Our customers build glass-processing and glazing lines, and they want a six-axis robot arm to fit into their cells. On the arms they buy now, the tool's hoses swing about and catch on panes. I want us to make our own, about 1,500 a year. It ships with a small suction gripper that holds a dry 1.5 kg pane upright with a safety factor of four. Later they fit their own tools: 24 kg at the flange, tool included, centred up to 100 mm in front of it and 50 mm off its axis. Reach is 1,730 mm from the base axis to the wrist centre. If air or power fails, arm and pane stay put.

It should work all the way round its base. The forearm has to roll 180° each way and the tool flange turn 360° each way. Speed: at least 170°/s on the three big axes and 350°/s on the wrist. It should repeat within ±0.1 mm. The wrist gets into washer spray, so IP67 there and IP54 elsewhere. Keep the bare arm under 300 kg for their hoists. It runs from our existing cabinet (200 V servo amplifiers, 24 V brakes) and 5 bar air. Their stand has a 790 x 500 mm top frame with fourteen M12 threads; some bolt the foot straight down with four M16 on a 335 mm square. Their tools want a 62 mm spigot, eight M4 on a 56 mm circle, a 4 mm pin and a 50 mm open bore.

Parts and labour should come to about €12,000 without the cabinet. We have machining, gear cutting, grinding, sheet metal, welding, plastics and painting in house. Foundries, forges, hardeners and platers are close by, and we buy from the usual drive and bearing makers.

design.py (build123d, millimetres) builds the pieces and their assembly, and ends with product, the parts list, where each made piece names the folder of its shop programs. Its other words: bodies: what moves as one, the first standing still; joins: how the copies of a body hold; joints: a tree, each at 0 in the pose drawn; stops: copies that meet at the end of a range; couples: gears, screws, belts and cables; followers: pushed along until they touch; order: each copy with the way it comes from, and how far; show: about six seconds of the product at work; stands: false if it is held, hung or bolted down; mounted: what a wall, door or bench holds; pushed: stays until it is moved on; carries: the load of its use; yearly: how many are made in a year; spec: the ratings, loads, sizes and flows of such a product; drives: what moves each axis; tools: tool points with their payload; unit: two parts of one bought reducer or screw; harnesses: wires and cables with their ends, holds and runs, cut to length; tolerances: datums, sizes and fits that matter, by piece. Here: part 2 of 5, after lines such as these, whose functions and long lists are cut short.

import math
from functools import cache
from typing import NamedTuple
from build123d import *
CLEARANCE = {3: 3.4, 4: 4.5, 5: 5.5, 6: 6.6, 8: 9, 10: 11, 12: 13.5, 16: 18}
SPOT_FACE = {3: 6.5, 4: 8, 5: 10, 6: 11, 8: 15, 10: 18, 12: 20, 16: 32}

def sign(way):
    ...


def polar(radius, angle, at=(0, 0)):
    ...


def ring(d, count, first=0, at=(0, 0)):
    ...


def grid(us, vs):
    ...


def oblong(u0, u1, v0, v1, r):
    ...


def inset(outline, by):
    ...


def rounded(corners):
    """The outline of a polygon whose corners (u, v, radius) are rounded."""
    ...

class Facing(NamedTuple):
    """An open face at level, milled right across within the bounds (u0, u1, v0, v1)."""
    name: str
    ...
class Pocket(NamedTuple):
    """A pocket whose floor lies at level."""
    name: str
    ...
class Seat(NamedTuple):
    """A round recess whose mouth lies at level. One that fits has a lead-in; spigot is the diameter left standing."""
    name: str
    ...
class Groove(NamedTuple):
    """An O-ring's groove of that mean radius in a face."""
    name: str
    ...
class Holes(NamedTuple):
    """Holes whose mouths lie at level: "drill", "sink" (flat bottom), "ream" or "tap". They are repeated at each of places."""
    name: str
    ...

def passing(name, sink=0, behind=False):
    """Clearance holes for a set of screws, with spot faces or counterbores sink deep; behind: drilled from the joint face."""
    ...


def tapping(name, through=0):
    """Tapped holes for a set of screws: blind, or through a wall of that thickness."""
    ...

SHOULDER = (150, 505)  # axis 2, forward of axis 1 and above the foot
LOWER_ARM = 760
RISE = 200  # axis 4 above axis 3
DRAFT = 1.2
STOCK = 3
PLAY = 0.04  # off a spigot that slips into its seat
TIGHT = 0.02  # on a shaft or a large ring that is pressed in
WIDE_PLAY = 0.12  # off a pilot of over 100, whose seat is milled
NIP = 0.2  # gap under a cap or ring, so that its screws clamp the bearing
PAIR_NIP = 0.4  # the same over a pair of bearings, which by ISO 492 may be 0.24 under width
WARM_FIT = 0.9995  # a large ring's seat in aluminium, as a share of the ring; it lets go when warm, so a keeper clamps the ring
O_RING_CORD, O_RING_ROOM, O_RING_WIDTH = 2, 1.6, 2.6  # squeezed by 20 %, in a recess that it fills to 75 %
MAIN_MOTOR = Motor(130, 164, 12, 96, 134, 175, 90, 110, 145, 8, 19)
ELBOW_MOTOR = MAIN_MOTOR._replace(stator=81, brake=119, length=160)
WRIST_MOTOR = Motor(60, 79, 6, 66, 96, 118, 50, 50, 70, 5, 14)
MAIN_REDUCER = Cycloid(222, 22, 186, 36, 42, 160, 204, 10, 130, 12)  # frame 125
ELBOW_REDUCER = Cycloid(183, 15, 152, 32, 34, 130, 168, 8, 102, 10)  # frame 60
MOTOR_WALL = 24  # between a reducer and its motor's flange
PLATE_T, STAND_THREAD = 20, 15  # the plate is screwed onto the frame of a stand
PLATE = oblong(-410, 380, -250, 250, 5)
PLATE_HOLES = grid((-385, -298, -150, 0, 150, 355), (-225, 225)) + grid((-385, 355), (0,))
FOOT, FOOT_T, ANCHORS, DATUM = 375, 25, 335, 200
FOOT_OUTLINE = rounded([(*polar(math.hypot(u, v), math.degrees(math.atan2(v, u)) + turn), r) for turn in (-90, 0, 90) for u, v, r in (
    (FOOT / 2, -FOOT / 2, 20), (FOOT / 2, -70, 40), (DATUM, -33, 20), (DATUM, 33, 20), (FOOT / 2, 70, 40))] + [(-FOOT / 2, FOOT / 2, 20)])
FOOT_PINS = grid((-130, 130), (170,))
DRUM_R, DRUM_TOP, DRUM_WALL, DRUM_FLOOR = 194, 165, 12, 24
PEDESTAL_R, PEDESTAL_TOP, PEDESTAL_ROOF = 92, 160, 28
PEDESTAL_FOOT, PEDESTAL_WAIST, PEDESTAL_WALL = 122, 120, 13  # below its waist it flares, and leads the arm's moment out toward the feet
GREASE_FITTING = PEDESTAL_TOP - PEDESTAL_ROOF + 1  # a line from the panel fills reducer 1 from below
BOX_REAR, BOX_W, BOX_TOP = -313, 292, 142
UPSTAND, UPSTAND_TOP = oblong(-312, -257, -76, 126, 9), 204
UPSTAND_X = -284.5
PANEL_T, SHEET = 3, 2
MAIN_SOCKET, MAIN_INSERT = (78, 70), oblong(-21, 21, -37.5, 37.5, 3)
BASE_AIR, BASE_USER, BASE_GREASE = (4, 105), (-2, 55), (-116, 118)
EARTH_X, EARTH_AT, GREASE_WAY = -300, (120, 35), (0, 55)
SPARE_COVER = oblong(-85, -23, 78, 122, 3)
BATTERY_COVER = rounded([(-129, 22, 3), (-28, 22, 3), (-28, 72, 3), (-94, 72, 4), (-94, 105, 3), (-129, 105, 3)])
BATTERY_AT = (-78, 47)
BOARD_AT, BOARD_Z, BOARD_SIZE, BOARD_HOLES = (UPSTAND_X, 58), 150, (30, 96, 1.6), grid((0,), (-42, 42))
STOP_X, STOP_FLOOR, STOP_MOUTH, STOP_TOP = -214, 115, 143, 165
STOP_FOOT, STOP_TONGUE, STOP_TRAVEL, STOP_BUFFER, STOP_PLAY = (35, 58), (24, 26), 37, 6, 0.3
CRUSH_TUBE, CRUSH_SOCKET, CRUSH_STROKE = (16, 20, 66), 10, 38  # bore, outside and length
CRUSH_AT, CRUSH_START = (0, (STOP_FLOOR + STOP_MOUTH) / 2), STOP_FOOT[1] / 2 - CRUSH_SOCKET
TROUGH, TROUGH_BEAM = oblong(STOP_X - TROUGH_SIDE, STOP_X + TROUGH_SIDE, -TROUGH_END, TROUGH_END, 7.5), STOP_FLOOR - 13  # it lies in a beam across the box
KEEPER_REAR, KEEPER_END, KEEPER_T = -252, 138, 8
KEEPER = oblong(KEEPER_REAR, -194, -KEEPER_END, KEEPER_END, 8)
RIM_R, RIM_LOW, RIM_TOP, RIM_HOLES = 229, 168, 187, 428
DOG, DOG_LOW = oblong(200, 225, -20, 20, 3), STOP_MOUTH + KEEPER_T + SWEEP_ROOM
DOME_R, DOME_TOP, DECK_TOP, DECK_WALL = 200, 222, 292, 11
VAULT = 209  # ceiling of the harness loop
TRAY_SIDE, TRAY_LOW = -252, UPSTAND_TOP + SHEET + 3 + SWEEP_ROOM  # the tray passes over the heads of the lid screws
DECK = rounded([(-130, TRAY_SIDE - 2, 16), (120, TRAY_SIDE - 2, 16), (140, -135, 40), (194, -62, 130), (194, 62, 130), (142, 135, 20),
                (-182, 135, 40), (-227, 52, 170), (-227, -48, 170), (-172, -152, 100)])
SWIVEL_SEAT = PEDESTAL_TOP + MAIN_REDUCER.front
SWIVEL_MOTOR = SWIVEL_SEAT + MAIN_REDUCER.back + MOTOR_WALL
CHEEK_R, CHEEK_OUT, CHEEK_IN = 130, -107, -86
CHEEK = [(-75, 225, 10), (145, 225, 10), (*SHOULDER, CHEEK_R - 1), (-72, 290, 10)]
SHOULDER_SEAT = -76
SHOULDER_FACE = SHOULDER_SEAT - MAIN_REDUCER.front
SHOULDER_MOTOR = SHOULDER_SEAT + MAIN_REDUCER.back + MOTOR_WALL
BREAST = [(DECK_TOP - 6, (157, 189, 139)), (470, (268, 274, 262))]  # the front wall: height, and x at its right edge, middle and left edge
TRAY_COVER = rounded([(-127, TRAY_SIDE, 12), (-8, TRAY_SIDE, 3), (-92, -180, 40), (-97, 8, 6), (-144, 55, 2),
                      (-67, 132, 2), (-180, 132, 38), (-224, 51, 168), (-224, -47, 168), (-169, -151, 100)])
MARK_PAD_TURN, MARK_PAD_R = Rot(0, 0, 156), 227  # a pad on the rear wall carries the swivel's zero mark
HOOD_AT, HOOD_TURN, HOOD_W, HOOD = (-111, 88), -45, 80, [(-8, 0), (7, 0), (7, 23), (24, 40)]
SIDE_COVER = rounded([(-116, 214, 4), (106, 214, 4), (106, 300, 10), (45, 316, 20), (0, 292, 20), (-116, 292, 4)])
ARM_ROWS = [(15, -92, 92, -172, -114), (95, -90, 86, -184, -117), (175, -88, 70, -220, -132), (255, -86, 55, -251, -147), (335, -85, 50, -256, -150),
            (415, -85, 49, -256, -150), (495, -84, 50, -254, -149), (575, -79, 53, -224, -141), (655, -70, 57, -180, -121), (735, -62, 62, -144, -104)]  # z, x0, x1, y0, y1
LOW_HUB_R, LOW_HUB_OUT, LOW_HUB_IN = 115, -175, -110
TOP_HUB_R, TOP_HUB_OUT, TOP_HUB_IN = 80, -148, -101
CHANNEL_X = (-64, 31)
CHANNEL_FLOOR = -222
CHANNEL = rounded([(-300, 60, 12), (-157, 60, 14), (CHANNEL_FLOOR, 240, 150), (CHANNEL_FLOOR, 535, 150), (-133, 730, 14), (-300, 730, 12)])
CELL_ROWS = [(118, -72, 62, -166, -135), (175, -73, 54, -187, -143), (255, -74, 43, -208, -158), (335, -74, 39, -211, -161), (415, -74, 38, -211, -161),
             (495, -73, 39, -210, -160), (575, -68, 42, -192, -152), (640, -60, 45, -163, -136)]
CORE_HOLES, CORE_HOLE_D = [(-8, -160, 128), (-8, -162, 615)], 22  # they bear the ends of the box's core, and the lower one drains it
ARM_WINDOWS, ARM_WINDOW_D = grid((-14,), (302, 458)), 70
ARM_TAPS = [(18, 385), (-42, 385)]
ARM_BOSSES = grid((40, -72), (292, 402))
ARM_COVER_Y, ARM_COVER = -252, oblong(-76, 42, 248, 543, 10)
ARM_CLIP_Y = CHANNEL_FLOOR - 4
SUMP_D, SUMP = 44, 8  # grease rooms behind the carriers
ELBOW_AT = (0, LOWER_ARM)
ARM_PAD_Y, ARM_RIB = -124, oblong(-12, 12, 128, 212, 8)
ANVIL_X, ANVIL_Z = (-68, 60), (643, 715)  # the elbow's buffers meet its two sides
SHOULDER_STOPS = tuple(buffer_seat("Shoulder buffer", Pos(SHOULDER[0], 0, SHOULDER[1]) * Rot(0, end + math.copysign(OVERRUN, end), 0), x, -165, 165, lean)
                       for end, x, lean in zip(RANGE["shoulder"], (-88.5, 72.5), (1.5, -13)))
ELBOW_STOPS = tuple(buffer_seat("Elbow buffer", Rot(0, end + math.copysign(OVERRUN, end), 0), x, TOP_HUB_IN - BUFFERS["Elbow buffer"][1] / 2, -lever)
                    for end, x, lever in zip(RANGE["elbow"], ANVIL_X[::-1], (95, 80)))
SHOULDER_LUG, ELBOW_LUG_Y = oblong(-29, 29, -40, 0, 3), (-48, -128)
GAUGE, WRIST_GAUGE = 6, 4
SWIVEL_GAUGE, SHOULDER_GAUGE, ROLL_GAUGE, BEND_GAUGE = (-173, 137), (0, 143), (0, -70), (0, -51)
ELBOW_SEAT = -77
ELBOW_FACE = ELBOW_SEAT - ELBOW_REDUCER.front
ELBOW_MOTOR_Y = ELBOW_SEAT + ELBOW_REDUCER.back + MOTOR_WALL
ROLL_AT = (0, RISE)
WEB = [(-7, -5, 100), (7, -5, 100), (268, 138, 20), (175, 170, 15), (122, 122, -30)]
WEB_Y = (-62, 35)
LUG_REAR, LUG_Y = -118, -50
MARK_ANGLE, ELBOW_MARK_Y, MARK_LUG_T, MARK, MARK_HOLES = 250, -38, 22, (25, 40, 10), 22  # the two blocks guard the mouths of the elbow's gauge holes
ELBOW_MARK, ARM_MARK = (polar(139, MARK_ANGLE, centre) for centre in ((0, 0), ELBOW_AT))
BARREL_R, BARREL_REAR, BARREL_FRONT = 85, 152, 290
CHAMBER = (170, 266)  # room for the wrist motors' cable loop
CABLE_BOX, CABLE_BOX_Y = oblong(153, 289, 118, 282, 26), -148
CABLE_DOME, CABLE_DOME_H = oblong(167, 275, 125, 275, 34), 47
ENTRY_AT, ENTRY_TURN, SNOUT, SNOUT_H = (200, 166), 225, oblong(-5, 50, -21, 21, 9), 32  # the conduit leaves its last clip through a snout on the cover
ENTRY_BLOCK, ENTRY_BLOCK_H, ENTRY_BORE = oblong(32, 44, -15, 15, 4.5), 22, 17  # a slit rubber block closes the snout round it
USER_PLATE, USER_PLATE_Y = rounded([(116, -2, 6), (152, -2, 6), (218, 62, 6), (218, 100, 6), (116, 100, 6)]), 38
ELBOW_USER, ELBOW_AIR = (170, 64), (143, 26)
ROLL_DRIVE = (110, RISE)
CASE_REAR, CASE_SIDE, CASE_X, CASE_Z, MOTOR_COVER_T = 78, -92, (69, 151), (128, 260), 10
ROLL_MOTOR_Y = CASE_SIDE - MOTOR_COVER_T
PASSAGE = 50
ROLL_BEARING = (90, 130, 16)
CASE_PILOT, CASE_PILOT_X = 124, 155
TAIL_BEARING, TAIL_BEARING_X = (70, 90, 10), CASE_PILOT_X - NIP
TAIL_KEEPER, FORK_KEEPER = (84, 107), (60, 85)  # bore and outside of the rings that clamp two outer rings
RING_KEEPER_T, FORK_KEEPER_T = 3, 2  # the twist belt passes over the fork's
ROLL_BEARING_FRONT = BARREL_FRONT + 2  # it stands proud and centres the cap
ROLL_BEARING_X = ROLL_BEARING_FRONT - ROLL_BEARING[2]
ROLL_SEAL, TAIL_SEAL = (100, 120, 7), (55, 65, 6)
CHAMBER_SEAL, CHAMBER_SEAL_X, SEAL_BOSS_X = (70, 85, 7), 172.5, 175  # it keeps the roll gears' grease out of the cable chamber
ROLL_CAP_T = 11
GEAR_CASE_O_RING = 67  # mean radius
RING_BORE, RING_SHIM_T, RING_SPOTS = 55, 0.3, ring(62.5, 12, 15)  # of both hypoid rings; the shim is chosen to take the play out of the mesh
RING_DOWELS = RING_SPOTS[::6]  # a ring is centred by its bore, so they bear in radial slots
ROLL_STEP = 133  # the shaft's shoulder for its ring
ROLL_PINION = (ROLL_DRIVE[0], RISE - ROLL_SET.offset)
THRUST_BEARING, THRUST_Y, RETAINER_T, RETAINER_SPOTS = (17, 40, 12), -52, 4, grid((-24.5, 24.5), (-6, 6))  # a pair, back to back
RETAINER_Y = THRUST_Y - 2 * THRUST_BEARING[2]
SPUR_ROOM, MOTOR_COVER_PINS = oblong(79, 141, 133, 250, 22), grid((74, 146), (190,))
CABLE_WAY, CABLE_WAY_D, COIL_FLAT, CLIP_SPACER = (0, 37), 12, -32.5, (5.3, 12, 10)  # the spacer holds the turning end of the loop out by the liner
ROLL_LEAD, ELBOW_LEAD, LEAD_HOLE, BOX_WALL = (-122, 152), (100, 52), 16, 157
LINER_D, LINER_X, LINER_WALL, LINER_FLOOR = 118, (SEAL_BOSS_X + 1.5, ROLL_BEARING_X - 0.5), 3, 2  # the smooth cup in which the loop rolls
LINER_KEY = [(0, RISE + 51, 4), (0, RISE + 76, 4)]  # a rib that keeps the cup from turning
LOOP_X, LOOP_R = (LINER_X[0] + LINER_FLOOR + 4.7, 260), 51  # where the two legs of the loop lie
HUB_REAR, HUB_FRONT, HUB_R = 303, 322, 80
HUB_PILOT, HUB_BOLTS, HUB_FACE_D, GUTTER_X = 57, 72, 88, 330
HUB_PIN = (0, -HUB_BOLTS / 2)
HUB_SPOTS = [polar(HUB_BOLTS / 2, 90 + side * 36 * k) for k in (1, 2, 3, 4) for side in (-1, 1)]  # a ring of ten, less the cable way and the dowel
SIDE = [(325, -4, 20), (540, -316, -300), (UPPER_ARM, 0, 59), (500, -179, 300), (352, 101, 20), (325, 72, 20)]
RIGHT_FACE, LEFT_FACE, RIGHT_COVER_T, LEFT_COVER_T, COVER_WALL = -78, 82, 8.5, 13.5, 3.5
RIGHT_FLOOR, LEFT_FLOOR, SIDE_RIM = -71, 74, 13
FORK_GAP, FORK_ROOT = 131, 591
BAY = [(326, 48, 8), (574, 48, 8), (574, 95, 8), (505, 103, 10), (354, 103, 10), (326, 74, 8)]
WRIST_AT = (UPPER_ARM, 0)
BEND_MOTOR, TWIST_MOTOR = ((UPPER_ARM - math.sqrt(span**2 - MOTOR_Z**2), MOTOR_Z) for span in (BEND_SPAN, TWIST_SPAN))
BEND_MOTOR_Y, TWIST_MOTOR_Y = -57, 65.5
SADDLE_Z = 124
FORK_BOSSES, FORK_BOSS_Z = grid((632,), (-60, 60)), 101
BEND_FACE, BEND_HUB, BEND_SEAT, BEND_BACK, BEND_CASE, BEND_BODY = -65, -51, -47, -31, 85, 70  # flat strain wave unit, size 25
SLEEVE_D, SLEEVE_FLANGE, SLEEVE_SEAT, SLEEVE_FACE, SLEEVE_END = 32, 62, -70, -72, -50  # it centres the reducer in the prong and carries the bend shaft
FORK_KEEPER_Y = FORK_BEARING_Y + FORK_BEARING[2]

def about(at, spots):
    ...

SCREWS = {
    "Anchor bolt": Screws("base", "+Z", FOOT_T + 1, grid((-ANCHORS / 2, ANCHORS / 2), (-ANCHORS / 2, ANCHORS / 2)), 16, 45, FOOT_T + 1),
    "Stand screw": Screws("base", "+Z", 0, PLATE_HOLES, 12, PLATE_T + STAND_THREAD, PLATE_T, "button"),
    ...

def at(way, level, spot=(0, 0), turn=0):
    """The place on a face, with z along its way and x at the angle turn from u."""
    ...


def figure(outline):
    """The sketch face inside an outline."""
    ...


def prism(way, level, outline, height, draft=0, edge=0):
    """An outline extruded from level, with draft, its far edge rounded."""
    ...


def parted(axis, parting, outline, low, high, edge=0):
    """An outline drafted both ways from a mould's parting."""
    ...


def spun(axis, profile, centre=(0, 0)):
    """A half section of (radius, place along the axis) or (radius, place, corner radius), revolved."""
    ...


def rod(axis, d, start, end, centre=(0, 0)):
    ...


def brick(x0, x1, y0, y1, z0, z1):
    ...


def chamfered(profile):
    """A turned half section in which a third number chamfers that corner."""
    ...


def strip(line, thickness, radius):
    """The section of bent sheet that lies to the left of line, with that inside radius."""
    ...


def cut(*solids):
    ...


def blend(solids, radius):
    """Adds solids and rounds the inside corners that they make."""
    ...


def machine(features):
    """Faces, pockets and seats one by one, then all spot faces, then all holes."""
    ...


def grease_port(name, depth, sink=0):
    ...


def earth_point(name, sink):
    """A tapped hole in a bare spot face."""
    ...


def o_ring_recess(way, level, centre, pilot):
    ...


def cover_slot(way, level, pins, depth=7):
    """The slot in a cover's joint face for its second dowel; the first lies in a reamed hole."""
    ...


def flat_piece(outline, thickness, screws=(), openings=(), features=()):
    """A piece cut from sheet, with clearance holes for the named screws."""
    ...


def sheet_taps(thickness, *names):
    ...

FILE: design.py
# ---------------------------------------------------------------- base
FLOOR_PLATE_CUTS = [*sheet_taps(PLATE_T, "Anchor bolt"), Holes("Stand screw", "+Z", PLATE_T, PLATE_HOLES, CLEARANCE[12], PLATE_T + 1)]


def make_floor_plate():
    return flat_piece(PLATE, PLATE_T, features=FLOOR_PLATE_CUTS)


@cache
def base_casting():
    half, ceiling = BOX_W / 2, PEDESTAL_TOP - PEDESTAL_ROOF
    with BuildPart() as base:
        add(prism("+Z", FOOT_T, [(0, 0, DRUM_R)], DRUM_TOP - FOOT_T, DRAFT, 2))
        box, sill = parted("Z", FOOT_T, oblong(BOX_REAR - 5, -100, -half - 1, half + 1, 7), 5, BOX_TOP, 3)
        blend(box, 4)
        blend(prism("+Z", BOX_TOP - 4, UPSTAND, UPSTAND_TOP + STOCK - BOX_TOP + 4, DRAFT), 4)
        add(prism("+Z", BOX_TOP - 4, inset(KEEPER, -1), STOP_MOUTH + STOCK - BOX_TOP + 4, 3))
        add([sill, prism("-Z", FOOT_T, FOOT_OUTLINE, FOOT_T - 5, DRAFT)])
        add([prism("-Z", 5, about(corner, oblong(-41, 41, -41, 41, 19)), 5 + STOCK, DRAFT) for corner in grid((-145, 145), (-145, 145))])
        # the ring-shaped room of the harness loop, round a hollow pedestal
        cut(spun("Z", [(PEDESTAL_FOOT, DRUM_FLOOR, 7), (DRUM_R - DRUM_WALL - 1, DRUM_FLOOR, 15), (DRUM_R - DRUM_WALL + 1, DRUM_TOP + 9),
                       (PEDESTAL_R - 3, DRUM_TOP + 9), (PEDESTAL_R, PEDESTAL_WAIST, 30)]))
        add(prism("+Z", DRUM_TOP, [(0, 0, PEDESTAL_R - 3)], STOCK, 3))
        cut(spun("Z", [(0, 0), (PEDESTAL_FOOT - 6, 0), (PEDESTAL_R - PEDESTAL_WALL, PEDESTAL_WAIST, 30), (PEDESTAL_R - PEDESTAL_WALL - 0.5, ceiling, 3), (0, ceiling)]),
            rod("X", 16, -PEDESTAL_FOOT - 4, -70, GREASE_WAY))
        beam = prism("+Y", -half, oblong(KEEPER_REAR, -180, TROUGH_BEAM, DRUM_TOP, 14), BOX_W)
        cut(prism("+X", BOX_REAR - 10, oblong(10 - half, half - 10, 19, BOX_TOP - 14, 22), 178, edge=6) - rod("Z", 2 * DRUM_R, 0, BOX_TOP) - beam)
        cut(prism("+X", BOX_REAR + 100, oblong(-60, 115, DRUM_FLOOR + 2, TROUGH_BEAM, 20), 90) - rod("Z", 2 * PEDESTAL_FOOT + 20, 0, BOX_TOP))  # a hand reaches the loop and its clip through this window
        cut(prism("-Z", STOP_MOUTH + STOCK, inset(TROUGH, 2), STOP_MOUTH - STOP_FLOOR, 2, 2))
        cut(prism("+Z", BOX_TOP, oblong(UPSTAND_X - 20, UPSTAND_X + 20, -62, 112, 6), 80))
        cut(prism("+Z", BOX_TOP - 20, oblong(UPSTAND_X - 17, UPSTAND_X + 17, -55, -5, 10), 30))
        add([prism("+Z", BOX_TOP, [(*spot, 5.5)], BOARD_Z - BOX_TOP, 3) for spot in SCREWS["Board screw"].spots])
        add(prism("+X", EARTH_X - 2, about(EARTH_AT, oblong(-10, 22, -22, 10, 10)), 24))
    return base.part


BASE_DRAINS = Holes("Drain", "-Z", 5, ring(290, 8, 22.5), 7, DRUM_FLOOR - 4)  # they also take the fixture's screws
BASE_CUTS = [
    BASE_DRAINS, Facing("feet", "-Z", 0, (-190, 190, -190, 190)),
    Facing("lid face", "+Z", UPSTAND_TOP, (-315, -254, -78, 128)),
    Facing("panel face", "-X", BOX_REAR, (-150, 150, 2, BOX_TOP + 2), 5),
    Facing("pedestal", "+Z", DRUM_TOP, (-PEDESTAL_R, PEDESTAL_R, -PEDESTAL_R, PEDESTAL_R)),
    Seat("carrier seat", "+Z", DRUM_TOP, (0, 0), MAIN_REDUCER.carrier, DRUM_TOP - PEDESTAL_TOP),
    Holes("Anchor bolt", "+Z", FOOT_T, SCREWS["Anchor bolt"].spots, SPOT_FACE[16], 2, "sink"),
    Holes("Anchor bolt", "-Z", 0, SCREWS["Anchor bolt"].spots, CLEARANCE[16], FOOT_T + 1),
    Holes("Locating pin", "-Z", 0, FOOT_PINS, 12, FOOT_T + 1, "ream"),
    Holes("Base clip screw", "-Z", 5, SCREWS["Base clip screw"].spots, 5, DRUM_FLOOR - 3, "tap"),
    Holes("Grease fitting", "-Z", GREASE_FITTING - 2, [(0, 0)], SPOT_FACE[10], 2, "sink"), Holes("Grease fitting", "-Z", GREASE_FITTING, [(0, 0)], 8.5, 28),
    Holes("Grease fitting", "-Z", GREASE_FITTING, [(0, 0)], 10, 13, "tap"), Seat("earth face", "-X", EARTH_X - 2, EARTH_AT, 24, 2, False),
    Pocket("keeper face", "+Z", STOP_MOUTH, oblong(KEEPER_REAR - 2, -192.5, -KEEPER_END - 13, KEEPER_END + 13, 10.5), STOCK),
    Pocket("trough", "+Z", STOP_FLOOR, TROUGH, STOP_MOUTH - STOP_FLOOR),
    Holes("Gauge pin", "+Z", BOX_TOP, [SWIVEL_GAUGE], GAUGE, 9, "ream"), *passing("Swivel carrier screw", 2, behind=True),
    *[tapping(name) for name in ("Panel screw", "Lid screw", "Board screw", "Earth screw", "Keeper screw")]]


def make_base():
    with BuildPart() as base:
        add(base_casting())
        machine(BASE_CUTS)
    return base.part


STOP_SHOULDER = STOP_MOUTH - STOP_PLAY
SWIVEL_STOP_CUTS = [Pocket("shoulder", "+Z", STOP_SHOULDER, outline, STOP_TOP - STOP_SHOULDER) for side in (-1, 1) for outline in (
    about((0, side * (STOP_TONGUE[1] / 2 + 13)), oblong(-28, 28, -13, 13, 10.5)), about((side * (STOP_TONGUE[0] / 2 + 13), 0), oblong(-13, 13, -28, 28, 10.5)))]
SWIVEL_STOP_CUTS += [Seat("tube socket", way, sign(way) * STOP_FOOT[1] / 2, CRUSH_AT, CRUSH_TUBE[1] + WIDE_PLAY, CRUSH_SOCKET) for way in ("+Y", "-Y")]


def swivel_stop_blank():
    return brick(-STOP_FOOT[0] / 2, STOP_FOOT[0] / 2, -STOP_FOOT[1] / 2, STOP_FOOT[1] / 2, STOP_FLOOR, STOP_TOP)


def make_swivel_stop():
    with BuildPart() as stop:
        add(swivel_stop_blank())
        machine(SWIVEL_STOP_CUTS)
    return stop.part


def make_crush_tube():
    bore, outside, length = CRUSH_TUBE
    with BuildPart() as tube:
        with BuildSketch():
            Circle(outside / 2)
            Circle(bore / 2, mode=Mode.SUBTRACT)
        extrude(amount=length)
    return tube.part


def make_stop_keeper():
    wide, long = STOP_TONGUE[0] / 2 + 0.75, STOP_TONGUE[1] / 2 + STOP_TRAVEL + STOP_BUFFER + CRUSH_STROKE + 4
    return flat_piece(KEEPER, KEEPER_T, ["Keeper screw"], [oblong(STOP_X - wide, STOP_X + wide, -long, long, 2)])


CONNECTOR_PANEL_CUTS = sheet_taps(PANEL_T, "Base user screw", "Spare cover screw", "Battery cover screw")


def make_connector_panel():
    openings = [about(MAIN_SOCKET, inset(MAIN_INSERT, -0.5)), [(*BASE_USER, 15)], [(*BASE_AIR, 10.25)], [(*BASE_GREASE, 4.25)],
                oblong(-72, -36, 88, 112, 6), about(BATTERY_AT, oblong(-36, 36, -19, 19, 4))]
    return flat_piece(oblong(-BOX_W / 2, BOX_W / 2, 5, BOX_TOP, 5), PANEL_T, ["Panel screw", "Socket screw"], openings, CONNECTOR_PANEL_CUTS)


def make_spare_cover():
    return flat_piece(SPARE_COVER, SHEET, ["Spare cover screw"])


def make_battery_cover():
    return flat_piece(BATTERY_COVER, SHEET, ["Battery cover screw", "Battery screw"])


def make_board_lid():
    return flat_piece(inset(UPSTAND, 0.5), SHEET, ["Lid screw"])


def make_battery_board():
    wide, long, thick = BOARD_SIZE
    return flat_piece(oblong(-wide / 2, wide / 2, -long / 2, long / 2, 0), thick, openings=[[(*spot, 1.6)] for spot in BOARD_HOLES])


# ---------------------------------------------------------------- turret
def breast():
    """The curved front wall that leans forward and braces the cheek."""
    with BuildPart() as wall:
        for height, (right, middle, left) in BREAST:
            with BuildSketch(Plane.XY.offset(height)):
                with BuildLine():
                    outer = ThreePointArc((right, CHEEK_OUT + 4), (middle, 0), (left, 130))
                    inner = ThreePointArc((right - 16, CHEEK_OUT + 4), (middle - 16, 0), (left - 16, 126))
                    Line(outer @ 0, inner @ 0)
                    Line(outer @ 1, inner @ 1)
                make_face()
        loft()
        cut(prism("+X", 100, rounded([(137, DECK_TOP, 0), (160, 480, 0), (-75, 480, 0), (-50, 412, 40), (72, 408, 12)]), 200))
    return wall.solid()


@cache
def turret_casting():
    hub = MAIN_REDUCER.flange / 2 + 12
    body, flange = MAIN_REDUCER.body / 2 - STOCK, MAIN_REDUCER.flange / 2 - 1
    with BuildPart() as turret:
        add(prism("-Z", RIM_TOP, [(0, 0, RIM_R)], RIM_TOP - RIM_LOW, 2, 3))
        add(prism("+Z", RIM_TOP, [(0, 0, DOME_R)], DOME_TOP - RIM_TOP, 6, 20))
        fillet([e for e in turret.edges().filter_by(GeomType.CIRCLE) if abs(e.radius - DOME_R) < 0.01], 6)
        add(prism("+Z", RIM_TOP, DECK, DECK_TOP - RIM_TOP, DRAFT, 2))
        add(prism("-Z", DECK_TOP - 1, rounded([(-4, 96, 3), (178, 96, 6), (150, 144, 14), (-4, 144, 3)]), 8, edge=2))  # lip of the front left wall
        add(prism("-Z", RIM_LOW, DOG, RIM_LOW - DOG_LOW, DRAFT))
        add(MARK_PAD_TURN * prism("+Z", RIM_TOP, oblong(205, MARK_PAD_R, -25, 25, 3), 44, DRAFT, 1.5))
        cut(prism("-Z", DECK_TOP + 1, inset(DECK, DECK_WALL), DECK_TOP + 1 - DOME_TOP, 1.5, 3))
        cut(prism("+X", -200, rounded([(-300, RIM_TOP, 0), (-190, RIM_TOP, 0), (-190, TRAY_LOW, 8), (-300, TRAY_LOW, 0)]), 400) - rod("Z", 2 * DOME_R + 13, 0, 300))
        add([prism("+Z", DOME_TOP - 2, [(*spot, 9)], DECK_TOP - DOME_TOP + 2, DRAFT) for spot in SCREWS["Tray cover screw"].spots])
        add(prism("-Y", -238, oblong(-116, 106, TRAY_LOW + 1, DECK_TOP - 1, 4), -238 - TRAY_SIDE + STOCK))
        cut(prism("-Y", -225, oblong(-98, 88, 230, 274, 10), 50))
        add(prism("+Z", DOME_TOP - 8, oblong(0, 120, 128, 139, 4), 74, DRAFT, 2))  # pad for the user's brackets
        add(prism("+Z", DOME_TOP - 2, oblong(48, 78, -201, -183, 3), 90))  # post of the conduit's clip
        # the cheek with its rear rib, its drum for reducer 2, and the lugs of the gauge pin and the buffers
        add(prism("+Y", CHEEK_OUT, CHEEK, CHEEK_IN - CHEEK_OUT, edge=5))
        with BuildSketch(Plane.XY.offset(DOME_TOP - 2)):
            add(figure(oblong(-108, -86, CHEEK_OUT + 1, -62, 8)))
        with BuildSketch(Plane.XY.offset(545)):
            add(figure(oblong(25, 47, CHEEK_OUT + 1, -85, 8)))
        loft()
        add(breast())
        add(spun("Y", [(0, CHEEK_OUT), (CHEEK_R, CHEEK_OUT, 3), (CHEEK_R, -66, 10), (114, -62, 4), (112, -44, 8), (101, -42, 3), (99, -30, 6), (89, -28, 2),
                       (88, SHOULDER_MOTOR + STOCK), (0, SHOULDER_MOTOR + STOCK)], SHOULDER))
        add(prism("+Y", -102, about(SHOULDER, oblong(-22, 26, 120, 156, 5)), 30, edge=3))
        add([place * prism("-Y", 60, SHOULDER_LUG, 85, edge=2) for place in SHOULDER_STOPS])
        cut(spun("Y", [(0, -120), (flange, -120), (flange, SHOULDER_SEAT - STOCK), (body, SHOULDER_SEAT - STOCK), (body, SHOULDER_MOTOR - MOTOR_WALL - 2),
                       (51, SHOULDER_MOTOR - MOTOR_WALL - 2), (51, 0), (0, 0)], SHOULDER))
        # the hub over reducer 1, and round it the vault of the harness loop with its window
        add(spun("Z", [(0, DOME_TOP - 5), (hub, DOME_TOP - 5), (hub - 3, 236, 8), (104, 238, 3), (102, 250, 6), (89, 252, 2), (88, SWIVEL_MOTOR + STOCK),
                       (0, SWIVEL_MOTOR + STOCK)]))
        cut(spun("Z", [(0, 160), (flange + 1, 160), (flange - 1, SWIVEL_SEAT - STOCK), (body, SWIVEL_SEAT - STOCK), (body - 2, SWIVEL_MOTOR - MOTOR_WALL - 2),
                       (52, SWIVEL_MOTOR - MOTOR_WALL - 2), (50, 270), (0, 270)]))
        cut(spun("Z", [(hub + 1, 160), (DOME_R - 11, 160), (DOME_R - 14, VAULT, 8), (hub + 3, VAULT, 6)]))
        cut(prism("+Z", VAULT - 12, [(*polar(160, 172), 27), (*polar(160, 196), 27), (*polar(160, 220), 27), (0, 0, -133)], 40, 2))
        cut(prism("+X", 150, oblong(-30, 30, 230, 272, 18), 70))
    return turret.part


def reducer_seats(way, mouth, seat, motor, centre):
    """The bores for a main reducer and its motor, and the motor's face on the other side."""
    r, back = MAIN_REDUCER, "+" + way[1]
    return [Seat("reducer flange", way, mouth - 1, centre, r.flange + 4, seat - mouth + 1, False),
            Seat("reducer pilot", way, seat, centre, r.body, r.back + 1),
            Seat("motor pilot", way, seat + r.back + 1, centre, MAIN_MOTOR.pilot, MOTOR_WALL + STOCK),
            Seat("motor face", back, motor + STOCK + 1, centre, 170, STOCK + 1, False), o_ring_recess(back, motor, centre, MAIN_MOTOR.pilot)]


TURRET_DRAINS = Holes("Drain", "-Z", VAULT, [polar(140, a) for a in (35, 128, 250, 335)], 7, DOME_TOP - VAULT + 1)
TURRET_CUTS = [
    TURRET_DRAINS, *reducer_seats("-Z", RIM_LOW, SWIVEL_SEAT, SWIVEL_MOTOR, (0, 0)), *reducer_seats("-Y", CHEEK_OUT, SHOULDER_SEAT, SHOULDER_MOTOR, SHOULDER),
    Facing("side cover face", "-Y", TRAY_SIDE, (-135, 125, 205, 300)),
    Holes("Range dog", "+Z", RIM_TOP, ring(RIM_HOLES, 12)[1:5] + ring(RIM_HOLES, 12)[11:], 10, RIM_TOP - RIM_LOW + 3, "tap")._replace(way="-Z", level=RIM_LOW),
    Holes("Bracket screw", "+Y", 138.5, grid((14, 106), (245, 278)), 6, 8, "tap"),
    *grease_port("Turret grease plug", MOTOR_WALL), *grease_port("Cheek grease plug", MOTOR_WALL),
    *[tapping(name) for name in ("Swivel case screw", "Shoulder case screw", "Tray cover screw", "Side cover screw", "Tray clip screw", "Shoulder buffer screw",
                                 "Swivel motor screw", "Shoulder motor screw", "Turret earth screw", "Turret mark screw")],
    *passing("Vault clip screw", behind=True), Holes("Gauge pin", "-Z", RIM_LOW, [SWIVEL_GAUGE], GAUGE, RIM_TOP - RIM_LOW + 1, "ream"),
    Holes("Gauge pin", "-Y", -102, about(SHOULDER, [SHOULDER_GAUGE]), GAUGE, 31, "ream")]


def make_turret():
    with BuildPart() as turret:
        add(turret_casting())
        machine(TURRET_CUTS)
    return turret.part


def make_tray_cover():
    with BuildPart() as cover:
        add(flat_piece(TRAY_COVER, PANEL_T, ["Tray cover screw"]))
        add(at("+Z", 0, HOOD_AT, HOOD_TURN) * prism("-Y", HOOD_W / 2, strip(HOOD, PANEL_T, PANEL_T), HOOD_W))  # bent up as a guard over the motor leads
    return cover.part


def make_side_cover():
    return flat_piece(SIDE_COVER, SHEET, ["Side cover screw"])


# ---------------------------------------------------------------- lower arm
def arm_section(z, x0, x1, y0, y1, r=16):
    """A rounded section whose broad sides fall away from the parting at x = 0."""
    fall = 0.03
    corners = [(x0, y0 - fall * x0, r), (0, y0, 200), (x1, y0 + fall * x1, r), (x1, y1 - fall * x1, r), (0, y1, 200), (x0, y1 + fall * x0, r)]
    return Pos(0, 0, z) * figure(rounded(corners))


@cache
def lower_arm_body():
    with BuildPart() as arm:
        loft([arm_section(*row) for row in ARM_ROWS])
        blend(spun("Y", [(0, LOW_HUB_OUT), (LOW_HUB_R, LOW_HUB_OUT, 16), (LOW_HUB_R, LOW_HUB_IN + STOCK), (0, LOW_HUB_IN + STOCK)]), 6)
        blend(spun("Y", [(0, TOP_HUB_OUT), (TOP_HUB_R, TOP_HUB_OUT, 12), (TOP_HUB_R, TOP_HUB_IN + STOCK), (0, TOP_HUB_IN + STOCK)], ELBOW_AT), 6)
        blend(prism("+Y", -150, oblong(-48, 48, 125, 218, 16), 152 + ARM_PAD_Y, 8, 5), 5)
        blend(prism("+Y", ARM_PAD_Y - 6, ARM_RIB, LOW_HUB_IN - ARM_PAD_Y + 5, 6, 3), 2)
        add([prism("+Y", -146, oblong(*ANVIL_X, *ANVIL_Z, 3), 146 + TOP_HUB_IN + STOCK),
             prism("+Y", -146, about(ARM_MARK, oblong(-17, 17, -25, 25, 6)), 146 + TOP_HUB_IN + STOCK, 3)])
        add([prism("+Y", -172, [(*spot, 8)], 24, 3) for spot in ARM_BOSSES])
    return arm.part


@cache
def lower_arm_room():
    """The harness channel with the wells of the hub screws."""
    with BuildPart() as room:
        add(prism("+X", CHANNEL_X[0], CHANNEL, CHANNEL_X[1] - CHANNEL_X[0]))
        fillet([edge for face in room.faces().filter_by(Axis.X) for edge in face.edges()], 10)
        cut(prism("+Y", -310, rounded([(-80, 545, 0), (CHANNEL_X[0] - 1, 545, 0), (-40, 740, 0), (-80, 740, 0)]), 200))
        add(spun("Y", [(0, -300), (84, -300), (80, SHOULDER_FACE - 29, 4), (0, SHOULDER_FACE - 29)]))
        add(spun("Y", [(0, -300), (66, -300), (62, ELBOW_FACE - 20, 3), (0, ELBOW_FACE - 20)], ELBOW_AT))
        for name in ("Low clip screw", "Top clip screw"):
            cut(prism("-Y", -140, about(SCREWS[name].spots[0], oblong(-40, 10, -9, 9, 8)), -140 - ARM_CLIP_Y))
        cut(*[rod("Y", 15, -249.5, -140, spot) for spot in SCREWS["Arm cover screw"].spots])
    return room.part


def lower_arm_cell():
    """The inside of the box, with its two windows and its core holes."""
    with BuildPart() as cell:
        loft([arm_section(*row, r=9) for row in CELL_ROWS])
        fillet([edge for face in cell.faces().filter_by(Axis.Z) for edge in face.edges()], 4)
        add([rod("Y", ARM_WINDOW_D, -180, -130, spot) for spot in ARM_WINDOWS])
        add([rod("Y", CORE_HOLE_D, y, CHANNEL_FLOOR, (x, z)) for x, y, z in CORE_HOLES])
    return cell.part


def cover_pads():
    return [rod("Y", 13, ARM_COVER_Y - 2, -235, spot) for spot in SCREWS["Arm cover screw"].spots]


@cache
def lower_arm_casting():
    with BuildPart() as arm:
        add(lower_arm_body())
        cut(lower_arm_room())
        cut(lower_arm_cell())
        cut(rod("Y", SUMP_D, SHOULDER_FACE - SUMP, -90), rod("Y", SUMP_D, ELBOW_FACE - SUMP, -90, ELBOW_AT))
        add(cover_pads())
    return arm.part


ARM_FIXTURE = Holes("Fixture screw", "-Y", CHANNEL_FLOOR, ARM_TAPS, 7, 16)
LOWER_ARM_CUTS = [
    Facing("shoulder hub", "+Y", LOW_HUB_IN, (-118, 118, -118, 118)), Facing("elbow hub", "+Y", TOP_HUB_IN, (-83, 83, LOWER_ARM - 160, LOWER_ARM + 83)),
    Seat("shoulder carrier seat", "+Y", LOW_HUB_IN, (0, 0), MAIN_REDUCER.carrier, LOW_HUB_IN - SHOULDER_FACE),
    Seat("elbow carrier seat", "+Y", TOP_HUB_IN, ELBOW_AT, ELBOW_REDUCER.carrier, TOP_HUB_IN - ELBOW_FACE),
    Facing("cover face", "-Y", ARM_COVER_Y, (-90, 60, 230, 540), 6), *earth_point("Arm earth screw", 1),
    Holes("Gauge pin", "+Y", LOW_HUB_IN - 1, [SHOULDER_GAUGE], GAUGE, 12, "ream"), Holes("Gauge pin", "+Y", TOP_HUB_IN, [ARM_MARK], GAUGE, 12, "ream"),
    Holes("Bracket screw", "+Y", -150, ARM_TAPS, 8, 18, "tap"), Holes("Hose holder screw", "+Y", -148, ARM_BOSSES, 6, 10, "tap"),
    ARM_FIXTURE, *passing("Shoulder carrier screw", 3), *passing("Elbow carrier screw", 3), *grease_port("Low hub grease plug", 28, 3),
    *grease_port("Top hub grease plug", 19, 3),
    *[tapping(name) for name in ("Arm cover screw", "Low clip screw", "Top clip screw", "Arm mark screw")]]


def make_lower_arm():
    with BuildPart() as arm:
        add(lower_arm_casting())
        machine(LOWER_ARM_CUTS)
    return arm.part


def make_arm_cover():
    return flat_piece(ARM_COVER, SHEET, ["Arm cover screw"])


ZERO_MARK_CUTS = [Holes("Mark screw", "+Z", MARK[2], ring(MARK_HOLES, 2, 90), SPOT_FACE[5], MARK[2] - 4, "sink"),
                  Holes("Mark screw", "+Z", 4, ring(MARK_HOLES, 2, 90), CLEARANCE[5], 4.5),
                  Holes("Gauge pin", "+Z", MARK[2], [(0, 0)], CLEARANCE[GAUGE], MARK[2] + 0.5)]


def make_zero_mark():
    with BuildPart() as mark:
        Box(*MARK, align=(Align.CENTER, Align.CENTER, Align.MIN))
        machine(ZERO_MARK_CUTS)
    return mark.part


# ---------------------------------------------------------------- elbow housing
ENTRY = at("-Y", CABLE_BOX_Y, ENTRY_AT, ENTRY_TURN)


def elbow_lug():
    """A wedge between the seats of the two buffers."""
    front, rear = ([((place * Pos(u, 0, 0)).position.X, (place * Pos(u, 0, 0)).position.Z, 2) for u in ends]
                   for place, ends in zip(ELBOW_STOPS, ((24, -24), (-24, 24))))
    return prism("-Y", ELBOW_LUG_Y[0], rounded([*front, (100, 108, 20), *rear[::-1]]), ELBOW_LUG_Y[0] - ELBOW_LUG_Y[1])


@cache
def elbow_housing_casting():
    rear, front = BARREL_REAR - STOCK, BARREL_FRONT + STOCK
    with BuildPart() as housing:
        add(parted("Y", 0, WEB, *WEB_Y, 10))
        add(prism("-Y", -50, [(0, 0, 93)], -50 - ELBOW_SEAT + STOCK, DRAFT))
        blend(rod("X", 2 * BARREL_R, rear, front, ROLL_AT), 6)
        blend(prism("-Y", 0, CABLE_BOX, STOCK - CABLE_BOX_Y, DRAFT), 3)
        for x in (180, 250):  # pads for the user's equipment
            blend(parted("Y", 0, oblong(x - 11, x + 11, 235, RISE + 92, 5), -58, 58, 3), 3)
        add(prism("+Y", LUG_Y - 8, oblong(LUG_REAR, -50, -42, 86, 5), 16, edge=2))  # lug for the tool lines
        add(at("+Y", ELBOW_MARK_Y, ELBOW_MARK, MARK_ANGLE) * prism("-Z", 0, oblong(-55, 15, -23, 23, 4), MARK_LUG_T, edge=3))
        add(elbow_lug() - rod("X", 2 * BARREL_R + 32, 0, BARREL_REAR, ROLL_AT))
        add(prism("+Y", 0, inset(USER_PLATE, -2), USER_PLATE_Y + 2, DRAFT))
        add(prism("-Y", WEB_Y[0] + 2, [(125, 40, 12), (135, 40, 12)], 5, 6, 2))  # oval boss on the web
        cut(prism("-Y", WEB_Y[1] + 1, [(0, 0, 82)], WEB_Y[1] + 1 - ELBOW_MOTOR_Y - STOCK, 2))
        cut(spun("Y", [(0, -90), (73, -90), (71, -47), (51, -47), (52, 0), (0, 0)]))
        # rooms of the cable loop, the cable box and the hollow web
        cut(spun("X", [(0, CHAMBER[0]), (77, CHAMBER[0], 5), (77, CHAMBER[1], 5), (56, CHAMBER[1]), (56, 300), (0, 300)], ROLL_AT))
        posts = [about(SCREWS["Box clip screw"].spots[0], oblong(-9, 9, -30, 9, 8)), about(SCREWS["Elbow earth screw"].spots[0], [(0, 0, 8), (16, 20, 8)])]
        shelf = ENTRY * prism("-Z", STOCK + 20, oblong(28, 60, -40, 40, 0), STOCK + 28)
        cut(prism("-Y", -38, oblong(CHAMBER[0] + 1, CHAMBER[1] - 1, 130, 270, 14), 120) - [shelf, *[prism("-Y", -128, post, 40) for post in posts]])
        add([prism("+X", CHAMBER[0] - 2, [(*ROLL_AT, 52)], SEAL_BOSS_X - CHAMBER[0] + 2, edge=2), prism("+X", CHAMBER[0] - 2, LINER_KEY, LINER_X[0] - CHAMBER[0] + 4)])
        cut(rod("X", CHAMBER_SEAL[0] + 2 * STOCK, 140, SEAL_BOSS_X + 1, ROLL_AT))
        cut(prism("+Y", -53, [(112, 0, 12), (218, 102, 10), (186, 102, 10), (*ELBOW_LEAD, 14)], 79, edge=4))
        cut(prism("+Z", 95, oblong(180, 226, -54, -28, 8), 50))
        cut(prism("+Y", 20, [(*ELBOW_AIR, 16), (180, 68, 20), (146, 70, 18)], 30))
    return housing.part

ELBOW_HOUSING_CUTS = [
    Seat("reducer face", "-Y", ELBOW_SEAT - STOCK - 1, (0, 0), 188, STOCK + 1, False), Facing("cable box", "-Y", CABLE_BOX_Y, (150, 292, 116, 284)),
    Seat("reducer pilot", "-Y", ELBOW_SEAT, (0, 0), ELBOW_REDUCER.body, ELBOW_REDUCER.back + 1),
    Seat("motor recess", "+Y", WEB_Y[1] + 1, (0, 0), 168, WEB_Y[1] + 1 - ELBOW_MOTOR_Y, False), o_ring_recess("+Y", ELBOW_MOTOR_Y, (0, 0), ELBOW_MOTOR.pilot),
    Seat("motor pilot", "-Y", ELBOW_SEAT + ELBOW_REDUCER.back + 1, (0, 0), ELBOW_MOTOR.pilot, MOTOR_WALL + 2 * STOCK),
    Pocket("user plate face", "+Y", USER_PLATE_Y, inset(USER_PLATE, -5), 2),
    Facing("barrel front", "+X", BARREL_FRONT, (-88, 88, RISE - 88, RISE + 88)),
    Seat("roll bearing seat", "+X", BARREL_FRONT, ROLL_AT, ROLL_BEARING[1] + PLAY / 2, BARREL_FRONT - ROLL_BEARING_X),  # H7: the finish pass is set by a bore gauge
    Seat("liner seat", "+X", ROLL_BEARING_X, ROLL_AT, LINER_D, ROLL_BEARING_X - CHAMBER[1] + 2),
    Seat("barrel rear", "-X", BARREL_REAR - STOCK - 1, ROLL_AT, 2 * BARREL_R + 2, STOCK + 1, False),
    Seat("gear case pilot", "-X", BARREL_REAR, ROLL_AT, CASE_PILOT, CASE_PILOT_X - BARREL_REAR),
    Seat("tail bearing seat", "-X", CASE_PILOT_X, ROLL_AT, TAIL_BEARING[1] * WARM_FIT, TAIL_BEARING[2] - NIP),
    Seat("chamber seal seat", "-X", TAIL_BEARING_X + TAIL_BEARING[2], ROLL_AT, CHAMBER_SEAL[1], CHAMBER_SEAL_X - TAIL_BEARING_X - TAIL_BEARING[2]),
    Groove("gear case O-ring", "-X", BARREL_REAR, ROLL_AT, GEAR_CASE_O_RING),
    Holes("Grommet", "-X", BOX_WALL - 3, [ROLL_LEAD], 22, 3, "sink"), Holes("Roll motor lead", "-X", BOX_WALL, [ROLL_LEAD], LEAD_HOLE, 19),
    Holes("Elbow motor lead", "+Y", WEB_Y[1], [ELBOW_LEAD], LEAD_HOLE, 11),
    Holes("Equipment screw", "+Z", RISE + 91, grid((180, 250), (-46, 46)), 6, 12, "tap"),
    Holes("Hose holder screw", "-X", LUG_REAR, grid((LUG_Y,), (-25, 10, 45)), 5, 10, "tap"),
    Holes("Gauge pin", "-Y", ELBOW_MARK_Y - MARK_LUG_T, [ELBOW_MARK], GAUGE, MARK_LUG_T + 1, "ream"),
    Holes("Gauge pin", "+X", BARREL_FRONT, about(ROLL_AT, [ROLL_GAUGE]), WRIST_GAUGE, 8, "ream"),
    *grease_port("Elbow grease plug", 55, 4), tapping("Elbow motor screw"), *passing("Wall clip screw", 3),
    *[tapping(name) for name in ("Elbow case screw", "Roll cap screw", "Gear case screw", "Cable cover screw", "Box clip screw", "Lug clip screw",
                                 "User plate screw", "Elbow mark screw", "Elbow buffer screw", "Elbow earth screw", "Tail keeper screw")]]


def make_elbow_housing():
    with BuildPart() as housing:
        add(elbow_housing_casting())
        machine(ELBOW_HOUSING_CUTS)
    return housing.part


@cache
def cable_cover_casting():
    with BuildPart() as cover:
        add(prism("-Y", CABLE_BOX_Y + 2, inset(CABLE_BOX, 2), 7, 3))
        blend(prism("-Y", CABLE_BOX_Y, CABLE_DOME, CABLE_DOME_H, 6, 14), 2)
        add(ENTRY * prism("+Z", -2, SNOUT, SNOUT_H + 2, 3, 5))
        cut(prism("-Y", CABLE_BOX_Y + 3, inset(CABLE_DOME, 4), CABLE_DOME_H - 1, 6, 10) - ENTRY * brick(28, 60, -40, 40, -5, CABLE_DOME_H))
        cut(ENTRY * prism("+X", 10, oblong(-ENTRY_BORE / 2 - 2, ENTRY_BORE / 2 + 2, -20, ENTRY_BLOCK_H - 1, 10), 70))  # the conduit's arch
    return cover.part


ENTRY_POCKET = [((ENTRY * Pos(u, v)).position.X, (ENTRY * Pos(u, v)).position.Z, r) for u, v, r in ENTRY_BLOCK]
CABLE_COVER_CUTS = [Facing("joint face", "+Y", CABLE_BOX_Y, (150, 292, 116, 284), 2),
                    Pocket("grommet pocket", "+Y", CABLE_BOX_Y - ENTRY_BLOCK_H, ENTRY_POCKET, ENTRY_BLOCK_H), *passing("Cable cover screw", behind=True)]


def make_cable_cover():
    with BuildPart() as cover:
        add(cable_cover_casting())
        machine(CABLE_COVER_CUTS)
    return cover.part


USER_PLATE_CUTS = sheet_taps(PANEL_T, "Elbow user screw")


def make_user_plate():
    return flat_piece(USER_PLATE, PANEL_T, ["User plate screw"], [[(*ELBOW_USER, 15)], [(*ELBOW_AIR, 10.25)]], USER_PLATE_CUTS)


@cache
def gear_case_casting():
    with BuildPart() as case:
        add(spun("X", [(0, CASE_REAR - 2), (45, CASE_REAR - 2), (47, 87, 4), (65, 93, 12), (BARREL_R - 1, 134, 8), (BARREL_R, 148),
                       (BARREL_R - 0.5, BARREL_REAR + 5), (0, BARREL_REAR + 5)], ROLL_AT))
        add(parted("X", 148, oblong(CASE_SIDE - 4, -40, *CASE_Z, 7), *CASE_X))
        cut(*[prism("-X", SCREWS["Gear case screw"].level - 1.5, [(*spot, 6), (1.2 * spot[0], RISE + 1.2 * (spot[1] - RISE), 6)], 45, -2)
              for spot in SCREWS["Gear case screw"].spots])  # scallops for the screws
        # rooms of the ring, the pinion and the spur pair
        cut(spun("X", [(0, 70), (25, 70), (26, 87), (38, 87, 3), (55, 106, 10), (57, 160), (0, 160)], ROLL_AT))
        cut(spun("Y", [(0, CASE_SIDE), (16, CASE_SIDE), (16, THRUST_Y + 2), (13, THRUST_Y + 22), (13, -12), (0, -12)], ROLL_PINION))
        cut(prism("-Y", RETAINER_Y - STOCK, inset(SPUR_ROOM, STOCK), 30), prism("-Y", THRUST_Y - 10, oblong(84, 136, 190, 245, 17), 30))
    return case.part


GEAR_CASE_CUTS = [
    Facing("spigot end", "+X", CASE_PILOT_X - 0.5, (-88, 88, RISE - 88, RISE + 88)),
    Seat("joint face and spigot", "+X", CASE_PILOT_X - 0.5, ROLL_AT, 2 * BARREL_R + 4, CASE_PILOT_X - 0.5 - BARREL_REAR, spigot=CASE_PILOT - PLAY),
    Seat("liner face", "-X", CASE_REAR - 10, ROLL_AT, 92, 10, False), Seat("shaft way", "-X", CASE_REAR, ROLL_AT, TAIL_SEAL[0] + 2, 11, False),
    Seat("seal seat", "-X", CASE_REAR, ROLL_AT, TAIL_SEAL[1], TAIL_SEAL[2]), Facing("motor cover face", "-Y", CASE_SIDE, (*CASE_X, *CASE_Z), 4),
    Pocket("spur gear room", "-Y", RETAINER_Y + PAIR_NIP, SPUR_ROOM, RETAINER_Y - CASE_SIDE),
    Seat("thrust bearing seat", "-Y", RETAINER_Y + PAIR_NIP, ROLL_PINION, THRUST_BEARING[1], THRUST_Y - RETAINER_Y - PAIR_NIP),
    Holes("Cover dowel", "-Y", CASE_SIDE, MOTOR_COVER_PINS, 4, 6, "ream"), *passing("Gear case screw", 1.5, behind=True),
    *grease_port("Roll grease plug", 22, 8), *grease_port("Roll filler plug", 22, 8),
    *[tapping(name) for name in ("Motor cover screw", "Retainer screw", "Liner screw")]]


def make_gear_case():
    with BuildPart() as case:
        add(gear_case_casting())
        machine(GEAR_CASE_CUTS)
    return case.part


MOTOR_COVER = oblong(*CASE_X, CASE_Z[0] + 1, CASE_Z[1] - 1, 6)
MOTOR_COVER_CUTS = [o_ring_recess("-Y", ROLL_MOTOR_Y, ROLL_DRIVE, WRIST_MOTOR.pilot),
                    Seat("motor pilot", "-Y", ROLL_MOTOR_Y + O_RING_ROOM, ROLL_DRIVE, WRIST_MOTOR.pilot, MOTOR_COVER_T - 1),
                    Holes("Cover dowel", "-Y", ROLL_MOTOR_Y, MOTOR_COVER_PINS[:1], 4, MOTOR_COVER_T + 1, "ream"), cover_slot("+Y", CASE_SIDE, MOTOR_COVER_PINS),
                    *passing("Motor cover screw"), tapping("Roll motor screw", MOTOR_COVER_T)]


def make_motor_cover():
    with BuildPart() as cover:
        add(prism("-Y", CASE_SIDE, MOTOR_COVER, MOTOR_COVER_T))
        machine(MOTOR_COVER_CUTS)
    return cover.part


RETAINER_CUTS = [Holes("Retainer screw", "+Z", RETAINER_T, RETAINER_SPOTS, CLEARANCE[4], RETAINER_T + 0.5)]


def make_retainer():
    """It clamps the outer rings of the roll pinion's bearings."""
    outline = [circle for side in (1, -1) for circle in (*[(side * u, side * v, 5) for u, v in RETAINER_SPOTS[2:]], (0, 0, 25))]
    return flat_piece(outline, RETAINER_T, openings=[[(0, 0, 16.5)]], features=RETAINER_CUTS)


def keeper_cuts(name, thick):
    return [passing(name)[0]._replace(way="+Z", level=thick)]


TAIL_KEEPER_CUTS, FORK_KEEPER_CUTS = keeper_cuts("Tail keeper screw", RING_KEEPER_T), keeper_cuts("Fork keeper screw", FORK_KEEPER_T)


def make_tail_keeper():
    return flat_piece([(*ROLL_AT, TAIL_KEEPER[1] / 2)], RING_KEEPER_T, openings=[[(*ROLL_AT, TAIL_KEEPER[0] / 2)]], features=TAIL_KEEPER_CUTS)


def make_fork_keeper():
    return flat_piece([(*WRIST_AT, FORK_KEEPER[1] / 2)], FORK_KEEPER_T, openings=[[(*WRIST_AT, FORK_KEEPER[0] / 2)]], features=FORK_KEEPER_CUTS)


LINER_R, LINER_BORE_R = LINER_D / 2 + 2 * TIGHT, LINER_D / 2 - LINER_WALL
LOOP_LINER = chamfered([(39, LINER_X[0], 0.3), (LINER_D / 2 - 0.3, LINER_X[0], 0.5), (LINER_D / 2 - 0.3, CHAMBER[1] - 2), (LINER_R, CHAMBER[1]), (LINER_R, LINER_X[1], 0.3),
                        (LINER_BORE_R, LINER_X[1], 1), (LINER_BORE_R, LINER_X[0] + LINER_FLOOR, 1), (39, LINER_X[0] + LINER_FLOOR, 0.5)])
LOOP_LINER_CUTS = [Pocket("harness entry", "-X", LINER_X[0] + 13, about(ROLL_AT, [(-47, 37, 7.5), (-55, 15, 7.5)]), 13),
                   Pocket("key slot", "-X", LINER_X[0] + 4, inset(LINER_KEY, -1.5), 4),
                   Holes("Cable tie", "-X", LINER_X[0], ring(13, 2, 0, (-LOOP_R, RISE)), 6, 12, "sink")]


def make_loop_liner():
    with BuildPart() as liner:
        add(spun("X", LOOP_LINER, ROLL_AT))
        machine(LOOP_LINER_CUTS)
    return liner.part


# ---------------------------------------------------------------- roll shaft
TAIL_R, SHAFT_R, HUB_PILOT_R = (RING_BORE - PLAY) / 2, TAIL_BEARING[0] / 2, (HUB_PILOT - PLAY) / 2
ROLL_SHAFT = chamfered([(PASSAGE / 2, CASE_REAR + 0.5, 0.5), (TAIL_R, CASE_REAR + 0.5, 1), (TAIL_R, ROLL_STEP), (SHAFT_R, ROLL_STEP, 0.5),
                        (SHAFT_R, ROLL_BEARING_X + NIP), (45, ROLL_BEARING_X + NIP, 0.5), (45, ROLL_BEARING_FRONT), (50, ROLL_BEARING_FRONT, 1),
                        (50, HUB_REAR, 0.5), (HUB_PILOT_R, HUB_REAR), (HUB_PILOT_R, HUB_REAR + 3, 0.5), (PASSAGE / 2, HUB_REAR + 3, 0.5)])
ROLL_SHAFT_CUTS = [*[tapping(name) for name in ("Hub screw", "Clamp ring screw", "Roll ring screw")], tapping("Coil clip screw", 8),
                   Holes("Cable way", "+X", HUB_REAR, [CABLE_WAY], CABLE_WAY_D, HUB_REAR - ROLL_BEARING_X + 1),
                   Holes("Hub dowel", "+X", HUB_REAR, [HUB_PIN], 4, 6, "ream"), Holes("Ring dowel", "-X", ROLL_STEP, RING_DOWELS, 4, 6, "ream"),
                   Pocket("cable flat", "+Z", CABLE_WAY[1] - CABLE_WAY_D / 2 - 0.5, oblong(246, ROLL_BEARING_X, -28, 28, 7.5), 5),
                   Pocket("clip flat", "-Y", COIL_FLAT, oblong(234, 253, -24, 24, 7.5), 3)]


def make_roll_shaft():
    with BuildPart() as shaft:
        add(spun("X", ROLL_SHAFT))
        machine(ROLL_SHAFT_CUTS)
    return shaft.part


CLAMP_RING_CUTS = [passing("Clamp ring screw")[0]._replace(way="+Z", level=5)]


def make_clamp_ring():
    notched = [(0, 0, SHAFT_R + 0.3), (8.7, 36.6, -2), (*CABLE_WAY, 6.5), (-8.7, 36.6, -2)]
    return flat_piece([(0, 0, 52)], 5, openings=[notched], features=CLAMP_RING_CUTS)


ROLL_SEAL_X, ROLL_CAP_PILOT = BARREL_FRONT + ROLL_CAP_T - ROLL_SEAL[2], ROLL_BEARING[1] / 2 + PLAY
ROLL_CAP = chamfered([(57, ROLL_BEARING_FRONT, 0.3), (ROLL_CAP_PILOT, ROLL_BEARING_FRONT), (ROLL_CAP_PILOT, BARREL_FRONT + NIP, 0.3),
                      (BARREL_R - 1, BARREL_FRONT + NIP, 0.5), (BARREL_R - 1, BARREL_FRONT + ROLL_CAP_T, 1),
                      (ROLL_SEAL[1] / 2, BARREL_FRONT + ROLL_CAP_T, 0.5), (ROLL_SEAL[1] / 2, ROLL_SEAL_X), (57, ROLL_SEAL_X)])
ROLL_CAP_CUTS = [*passing("Roll cap screw", ROLL_CAP_T - 5.5),
                 Holes("Gauge pin", "+X", BARREL_FRONT + ROLL_CAP_T, about(ROLL_AT, [ROLL_GAUGE]), CLEARANCE[5], ROLL_CAP_T)]


def make_roll_cap():
    with BuildPart() as cap:
        add(spun("X", ROLL_CAP, ROLL_AT))
        machine(ROLL_CAP_CUTS)
    return cap.part


BORE_LINER = chamfered([(PASSAGE / 2, CASE_REAR - 7, 2.5), (34, CASE_REAR - 7, 1.5), (34, CASE_REAR - 3), (44, CASE_REAR - 3, 0.5), (44, CASE_REAR),
                        (PASSAGE / 2, CASE_REAR, 0.3)])
BORE_LINER_CUTS = passing("Liner screw")


def make_bore_liner():
    with BuildPart() as liner:
        add(spun("X", BORE_LINER, ROLL_AT))
        machine(BORE_LINER_CUTS)
    return liner.part


# ---------------------------------------------------------------- upper arm
@cache
def upper_arm_casting():
    half = FORK_GAP / 2
    ledge = [(338, 49, 9), (556, 49, 9), (556, 93, 9), (500, 98.5, 9), (356, 98.5, 9), (338, 82, 9)]
    with BuildPart() as arm:
        add(spun("X", [(0, HUB_REAR - STOCK), (HUB_R - 3, HUB_REAR - STOCK), (HUB_R - 3, HUB_FRONT + 2, 6), (62, 400), (0, 400)]))
        cut(prism("+Y", -HUB_R, rounded([(HUB_FRONT, -HUB_R, 0), (402, -HUB_R, 0), (402, 0, 0), (HUB_FRONT, -39, 0)]), 2 * HUB_R))
        add(parted("Y", 0, SIDE, RIGHT_FACE - STOCK, LEFT_FACE + STOCK))
        add([prism("+Z", 112, oblong(374, 409, y - 9, y + 9, 8), SADDLE_Z + 2 - 112, 3) for y in (-51, 51)])
        add(prism("+Z", 112, oblong(480, 500, -20, 20, 8), SADDLE_Z + 2 - 112, 3))
        add([prism("+Z", FORK_BOSS_Z - 14, [(*spot, 9)], 16, 3) for spot in FORK_BOSSES])
        # the open underside with its keel, and the gap of the fork
        keel = prism("+X", HUB_FRONT - 1, oblong(-14, 14, 26, 60, 5), 275) + prism("+Z", 26, oblong(548, 572, 0, 24, 6), 20)
        cut(prism("+X", HUB_FRONT, oblong(-62, 62, -120, 33, 24), 400) - keel)
        cut(*[spun("X", [(0, HUB_FRONT + 2), (8.5, HUB_FRONT + 2), (8.5, 368), (3, 480), (0, 480)], spot) for spot in HUB_SPOTS[:2]])  # room for the top screws and their key
        cut(prism("+Z", -100, [(FORK_ROOT + 45, 0, 45), (696, 20 - half, 20), (900, 20 - half, 20), (900, half - 20, 20), (696, half - 20, 20)], 250))
        add([prism("+X", FORK_ROOT - 4, oblong(-10, 26, 60, 84, 4), 12), rod("X", HUB_FACE_D - 2, HUB_REAR, HUB_FRONT + 2)])
        # belt channels, and the motor bay with its windows and cable gutter
        cut(prism("+Y", RIGHT_FACE - STOCK - 1, inset(SIDE, SIDE_RIM - 0.5), RIGHT_FLOOR - RIGHT_FACE + STOCK + 1, 2))
        cut(prism("-Y", LEFT_FACE + STOCK + 1, inset(SIDE, SIDE_RIM - 0.5), LEFT_FACE + STOCK + 1 - LEFT_FLOOR, 2))
        cut(prism("-Y", BEND_MOTOR_Y - 2, ledge, 14), prism("+Y", TWIST_MOTOR_Y + 2, ledge, 8))
        cut(prism("+Y", -44, BAY, 97) - rod("X", HUB_FACE_D + 14, HUB_REAR, GUTTER_X) - prism("+X", HUB_REAR, oblong(-32, 32, 30, 42.5, 2), 130))
        cut(prism("-Y", -40, about(BEND_MOTOR, oblong(-44, 35, -32, 31.5, 6)), 25), prism("-Y", -40, about(TWIST_MOTOR, oblong(-50, 33, -32, 31.5, 6)), 25))
        cut(prism("+Y", 45, about(TWIST_MOTOR, oblong(-44, 35, -32, 31.5, 6)), 25), prism("+Y", 45, about(BEND_MOTOR, oblong(-37, 50, -32, 31.5, 6)), 25))
        cut(prism("+X", GUTTER_X, oblong(-8, 8, 29.5, 50, 5), 142))
        add([rod("Y", 66, -68, BEND_FACE + 2, WRIST_AT), prism("-Y", RIGHT_FLOOR, [(*WRIST_AT, 33)], 2, 3)])
        blend(prism("+Y", LEFT_FLOOR - 1, [(*WRIST_AT, FORK_KEEPER[1] / 2 + 0.5)], FORK_KEEPER_Y + 3 - LEFT_FLOOR, 3), 2)
        cut(rod("X", PASSAGE - 8, 290, 330), prism("-Y", FORK_KEEPER_Y + 3, [(*WRIST_AT, 26)], 17, 3))
    return arm.part


HUB_SCREW_FACE = Seat("hub screws' face", "+X", HUB_FRONT + STOCK + 1, (0, 0), HUB_FACE_D, STOCK + 1, False)
SLEEVE_BORE = Seat("sleeve bore", "-Y", SLEEVE_SEAT, WRIST_AT, SLEEVE_D, 8)  # bored in line with the fork bearing's seat
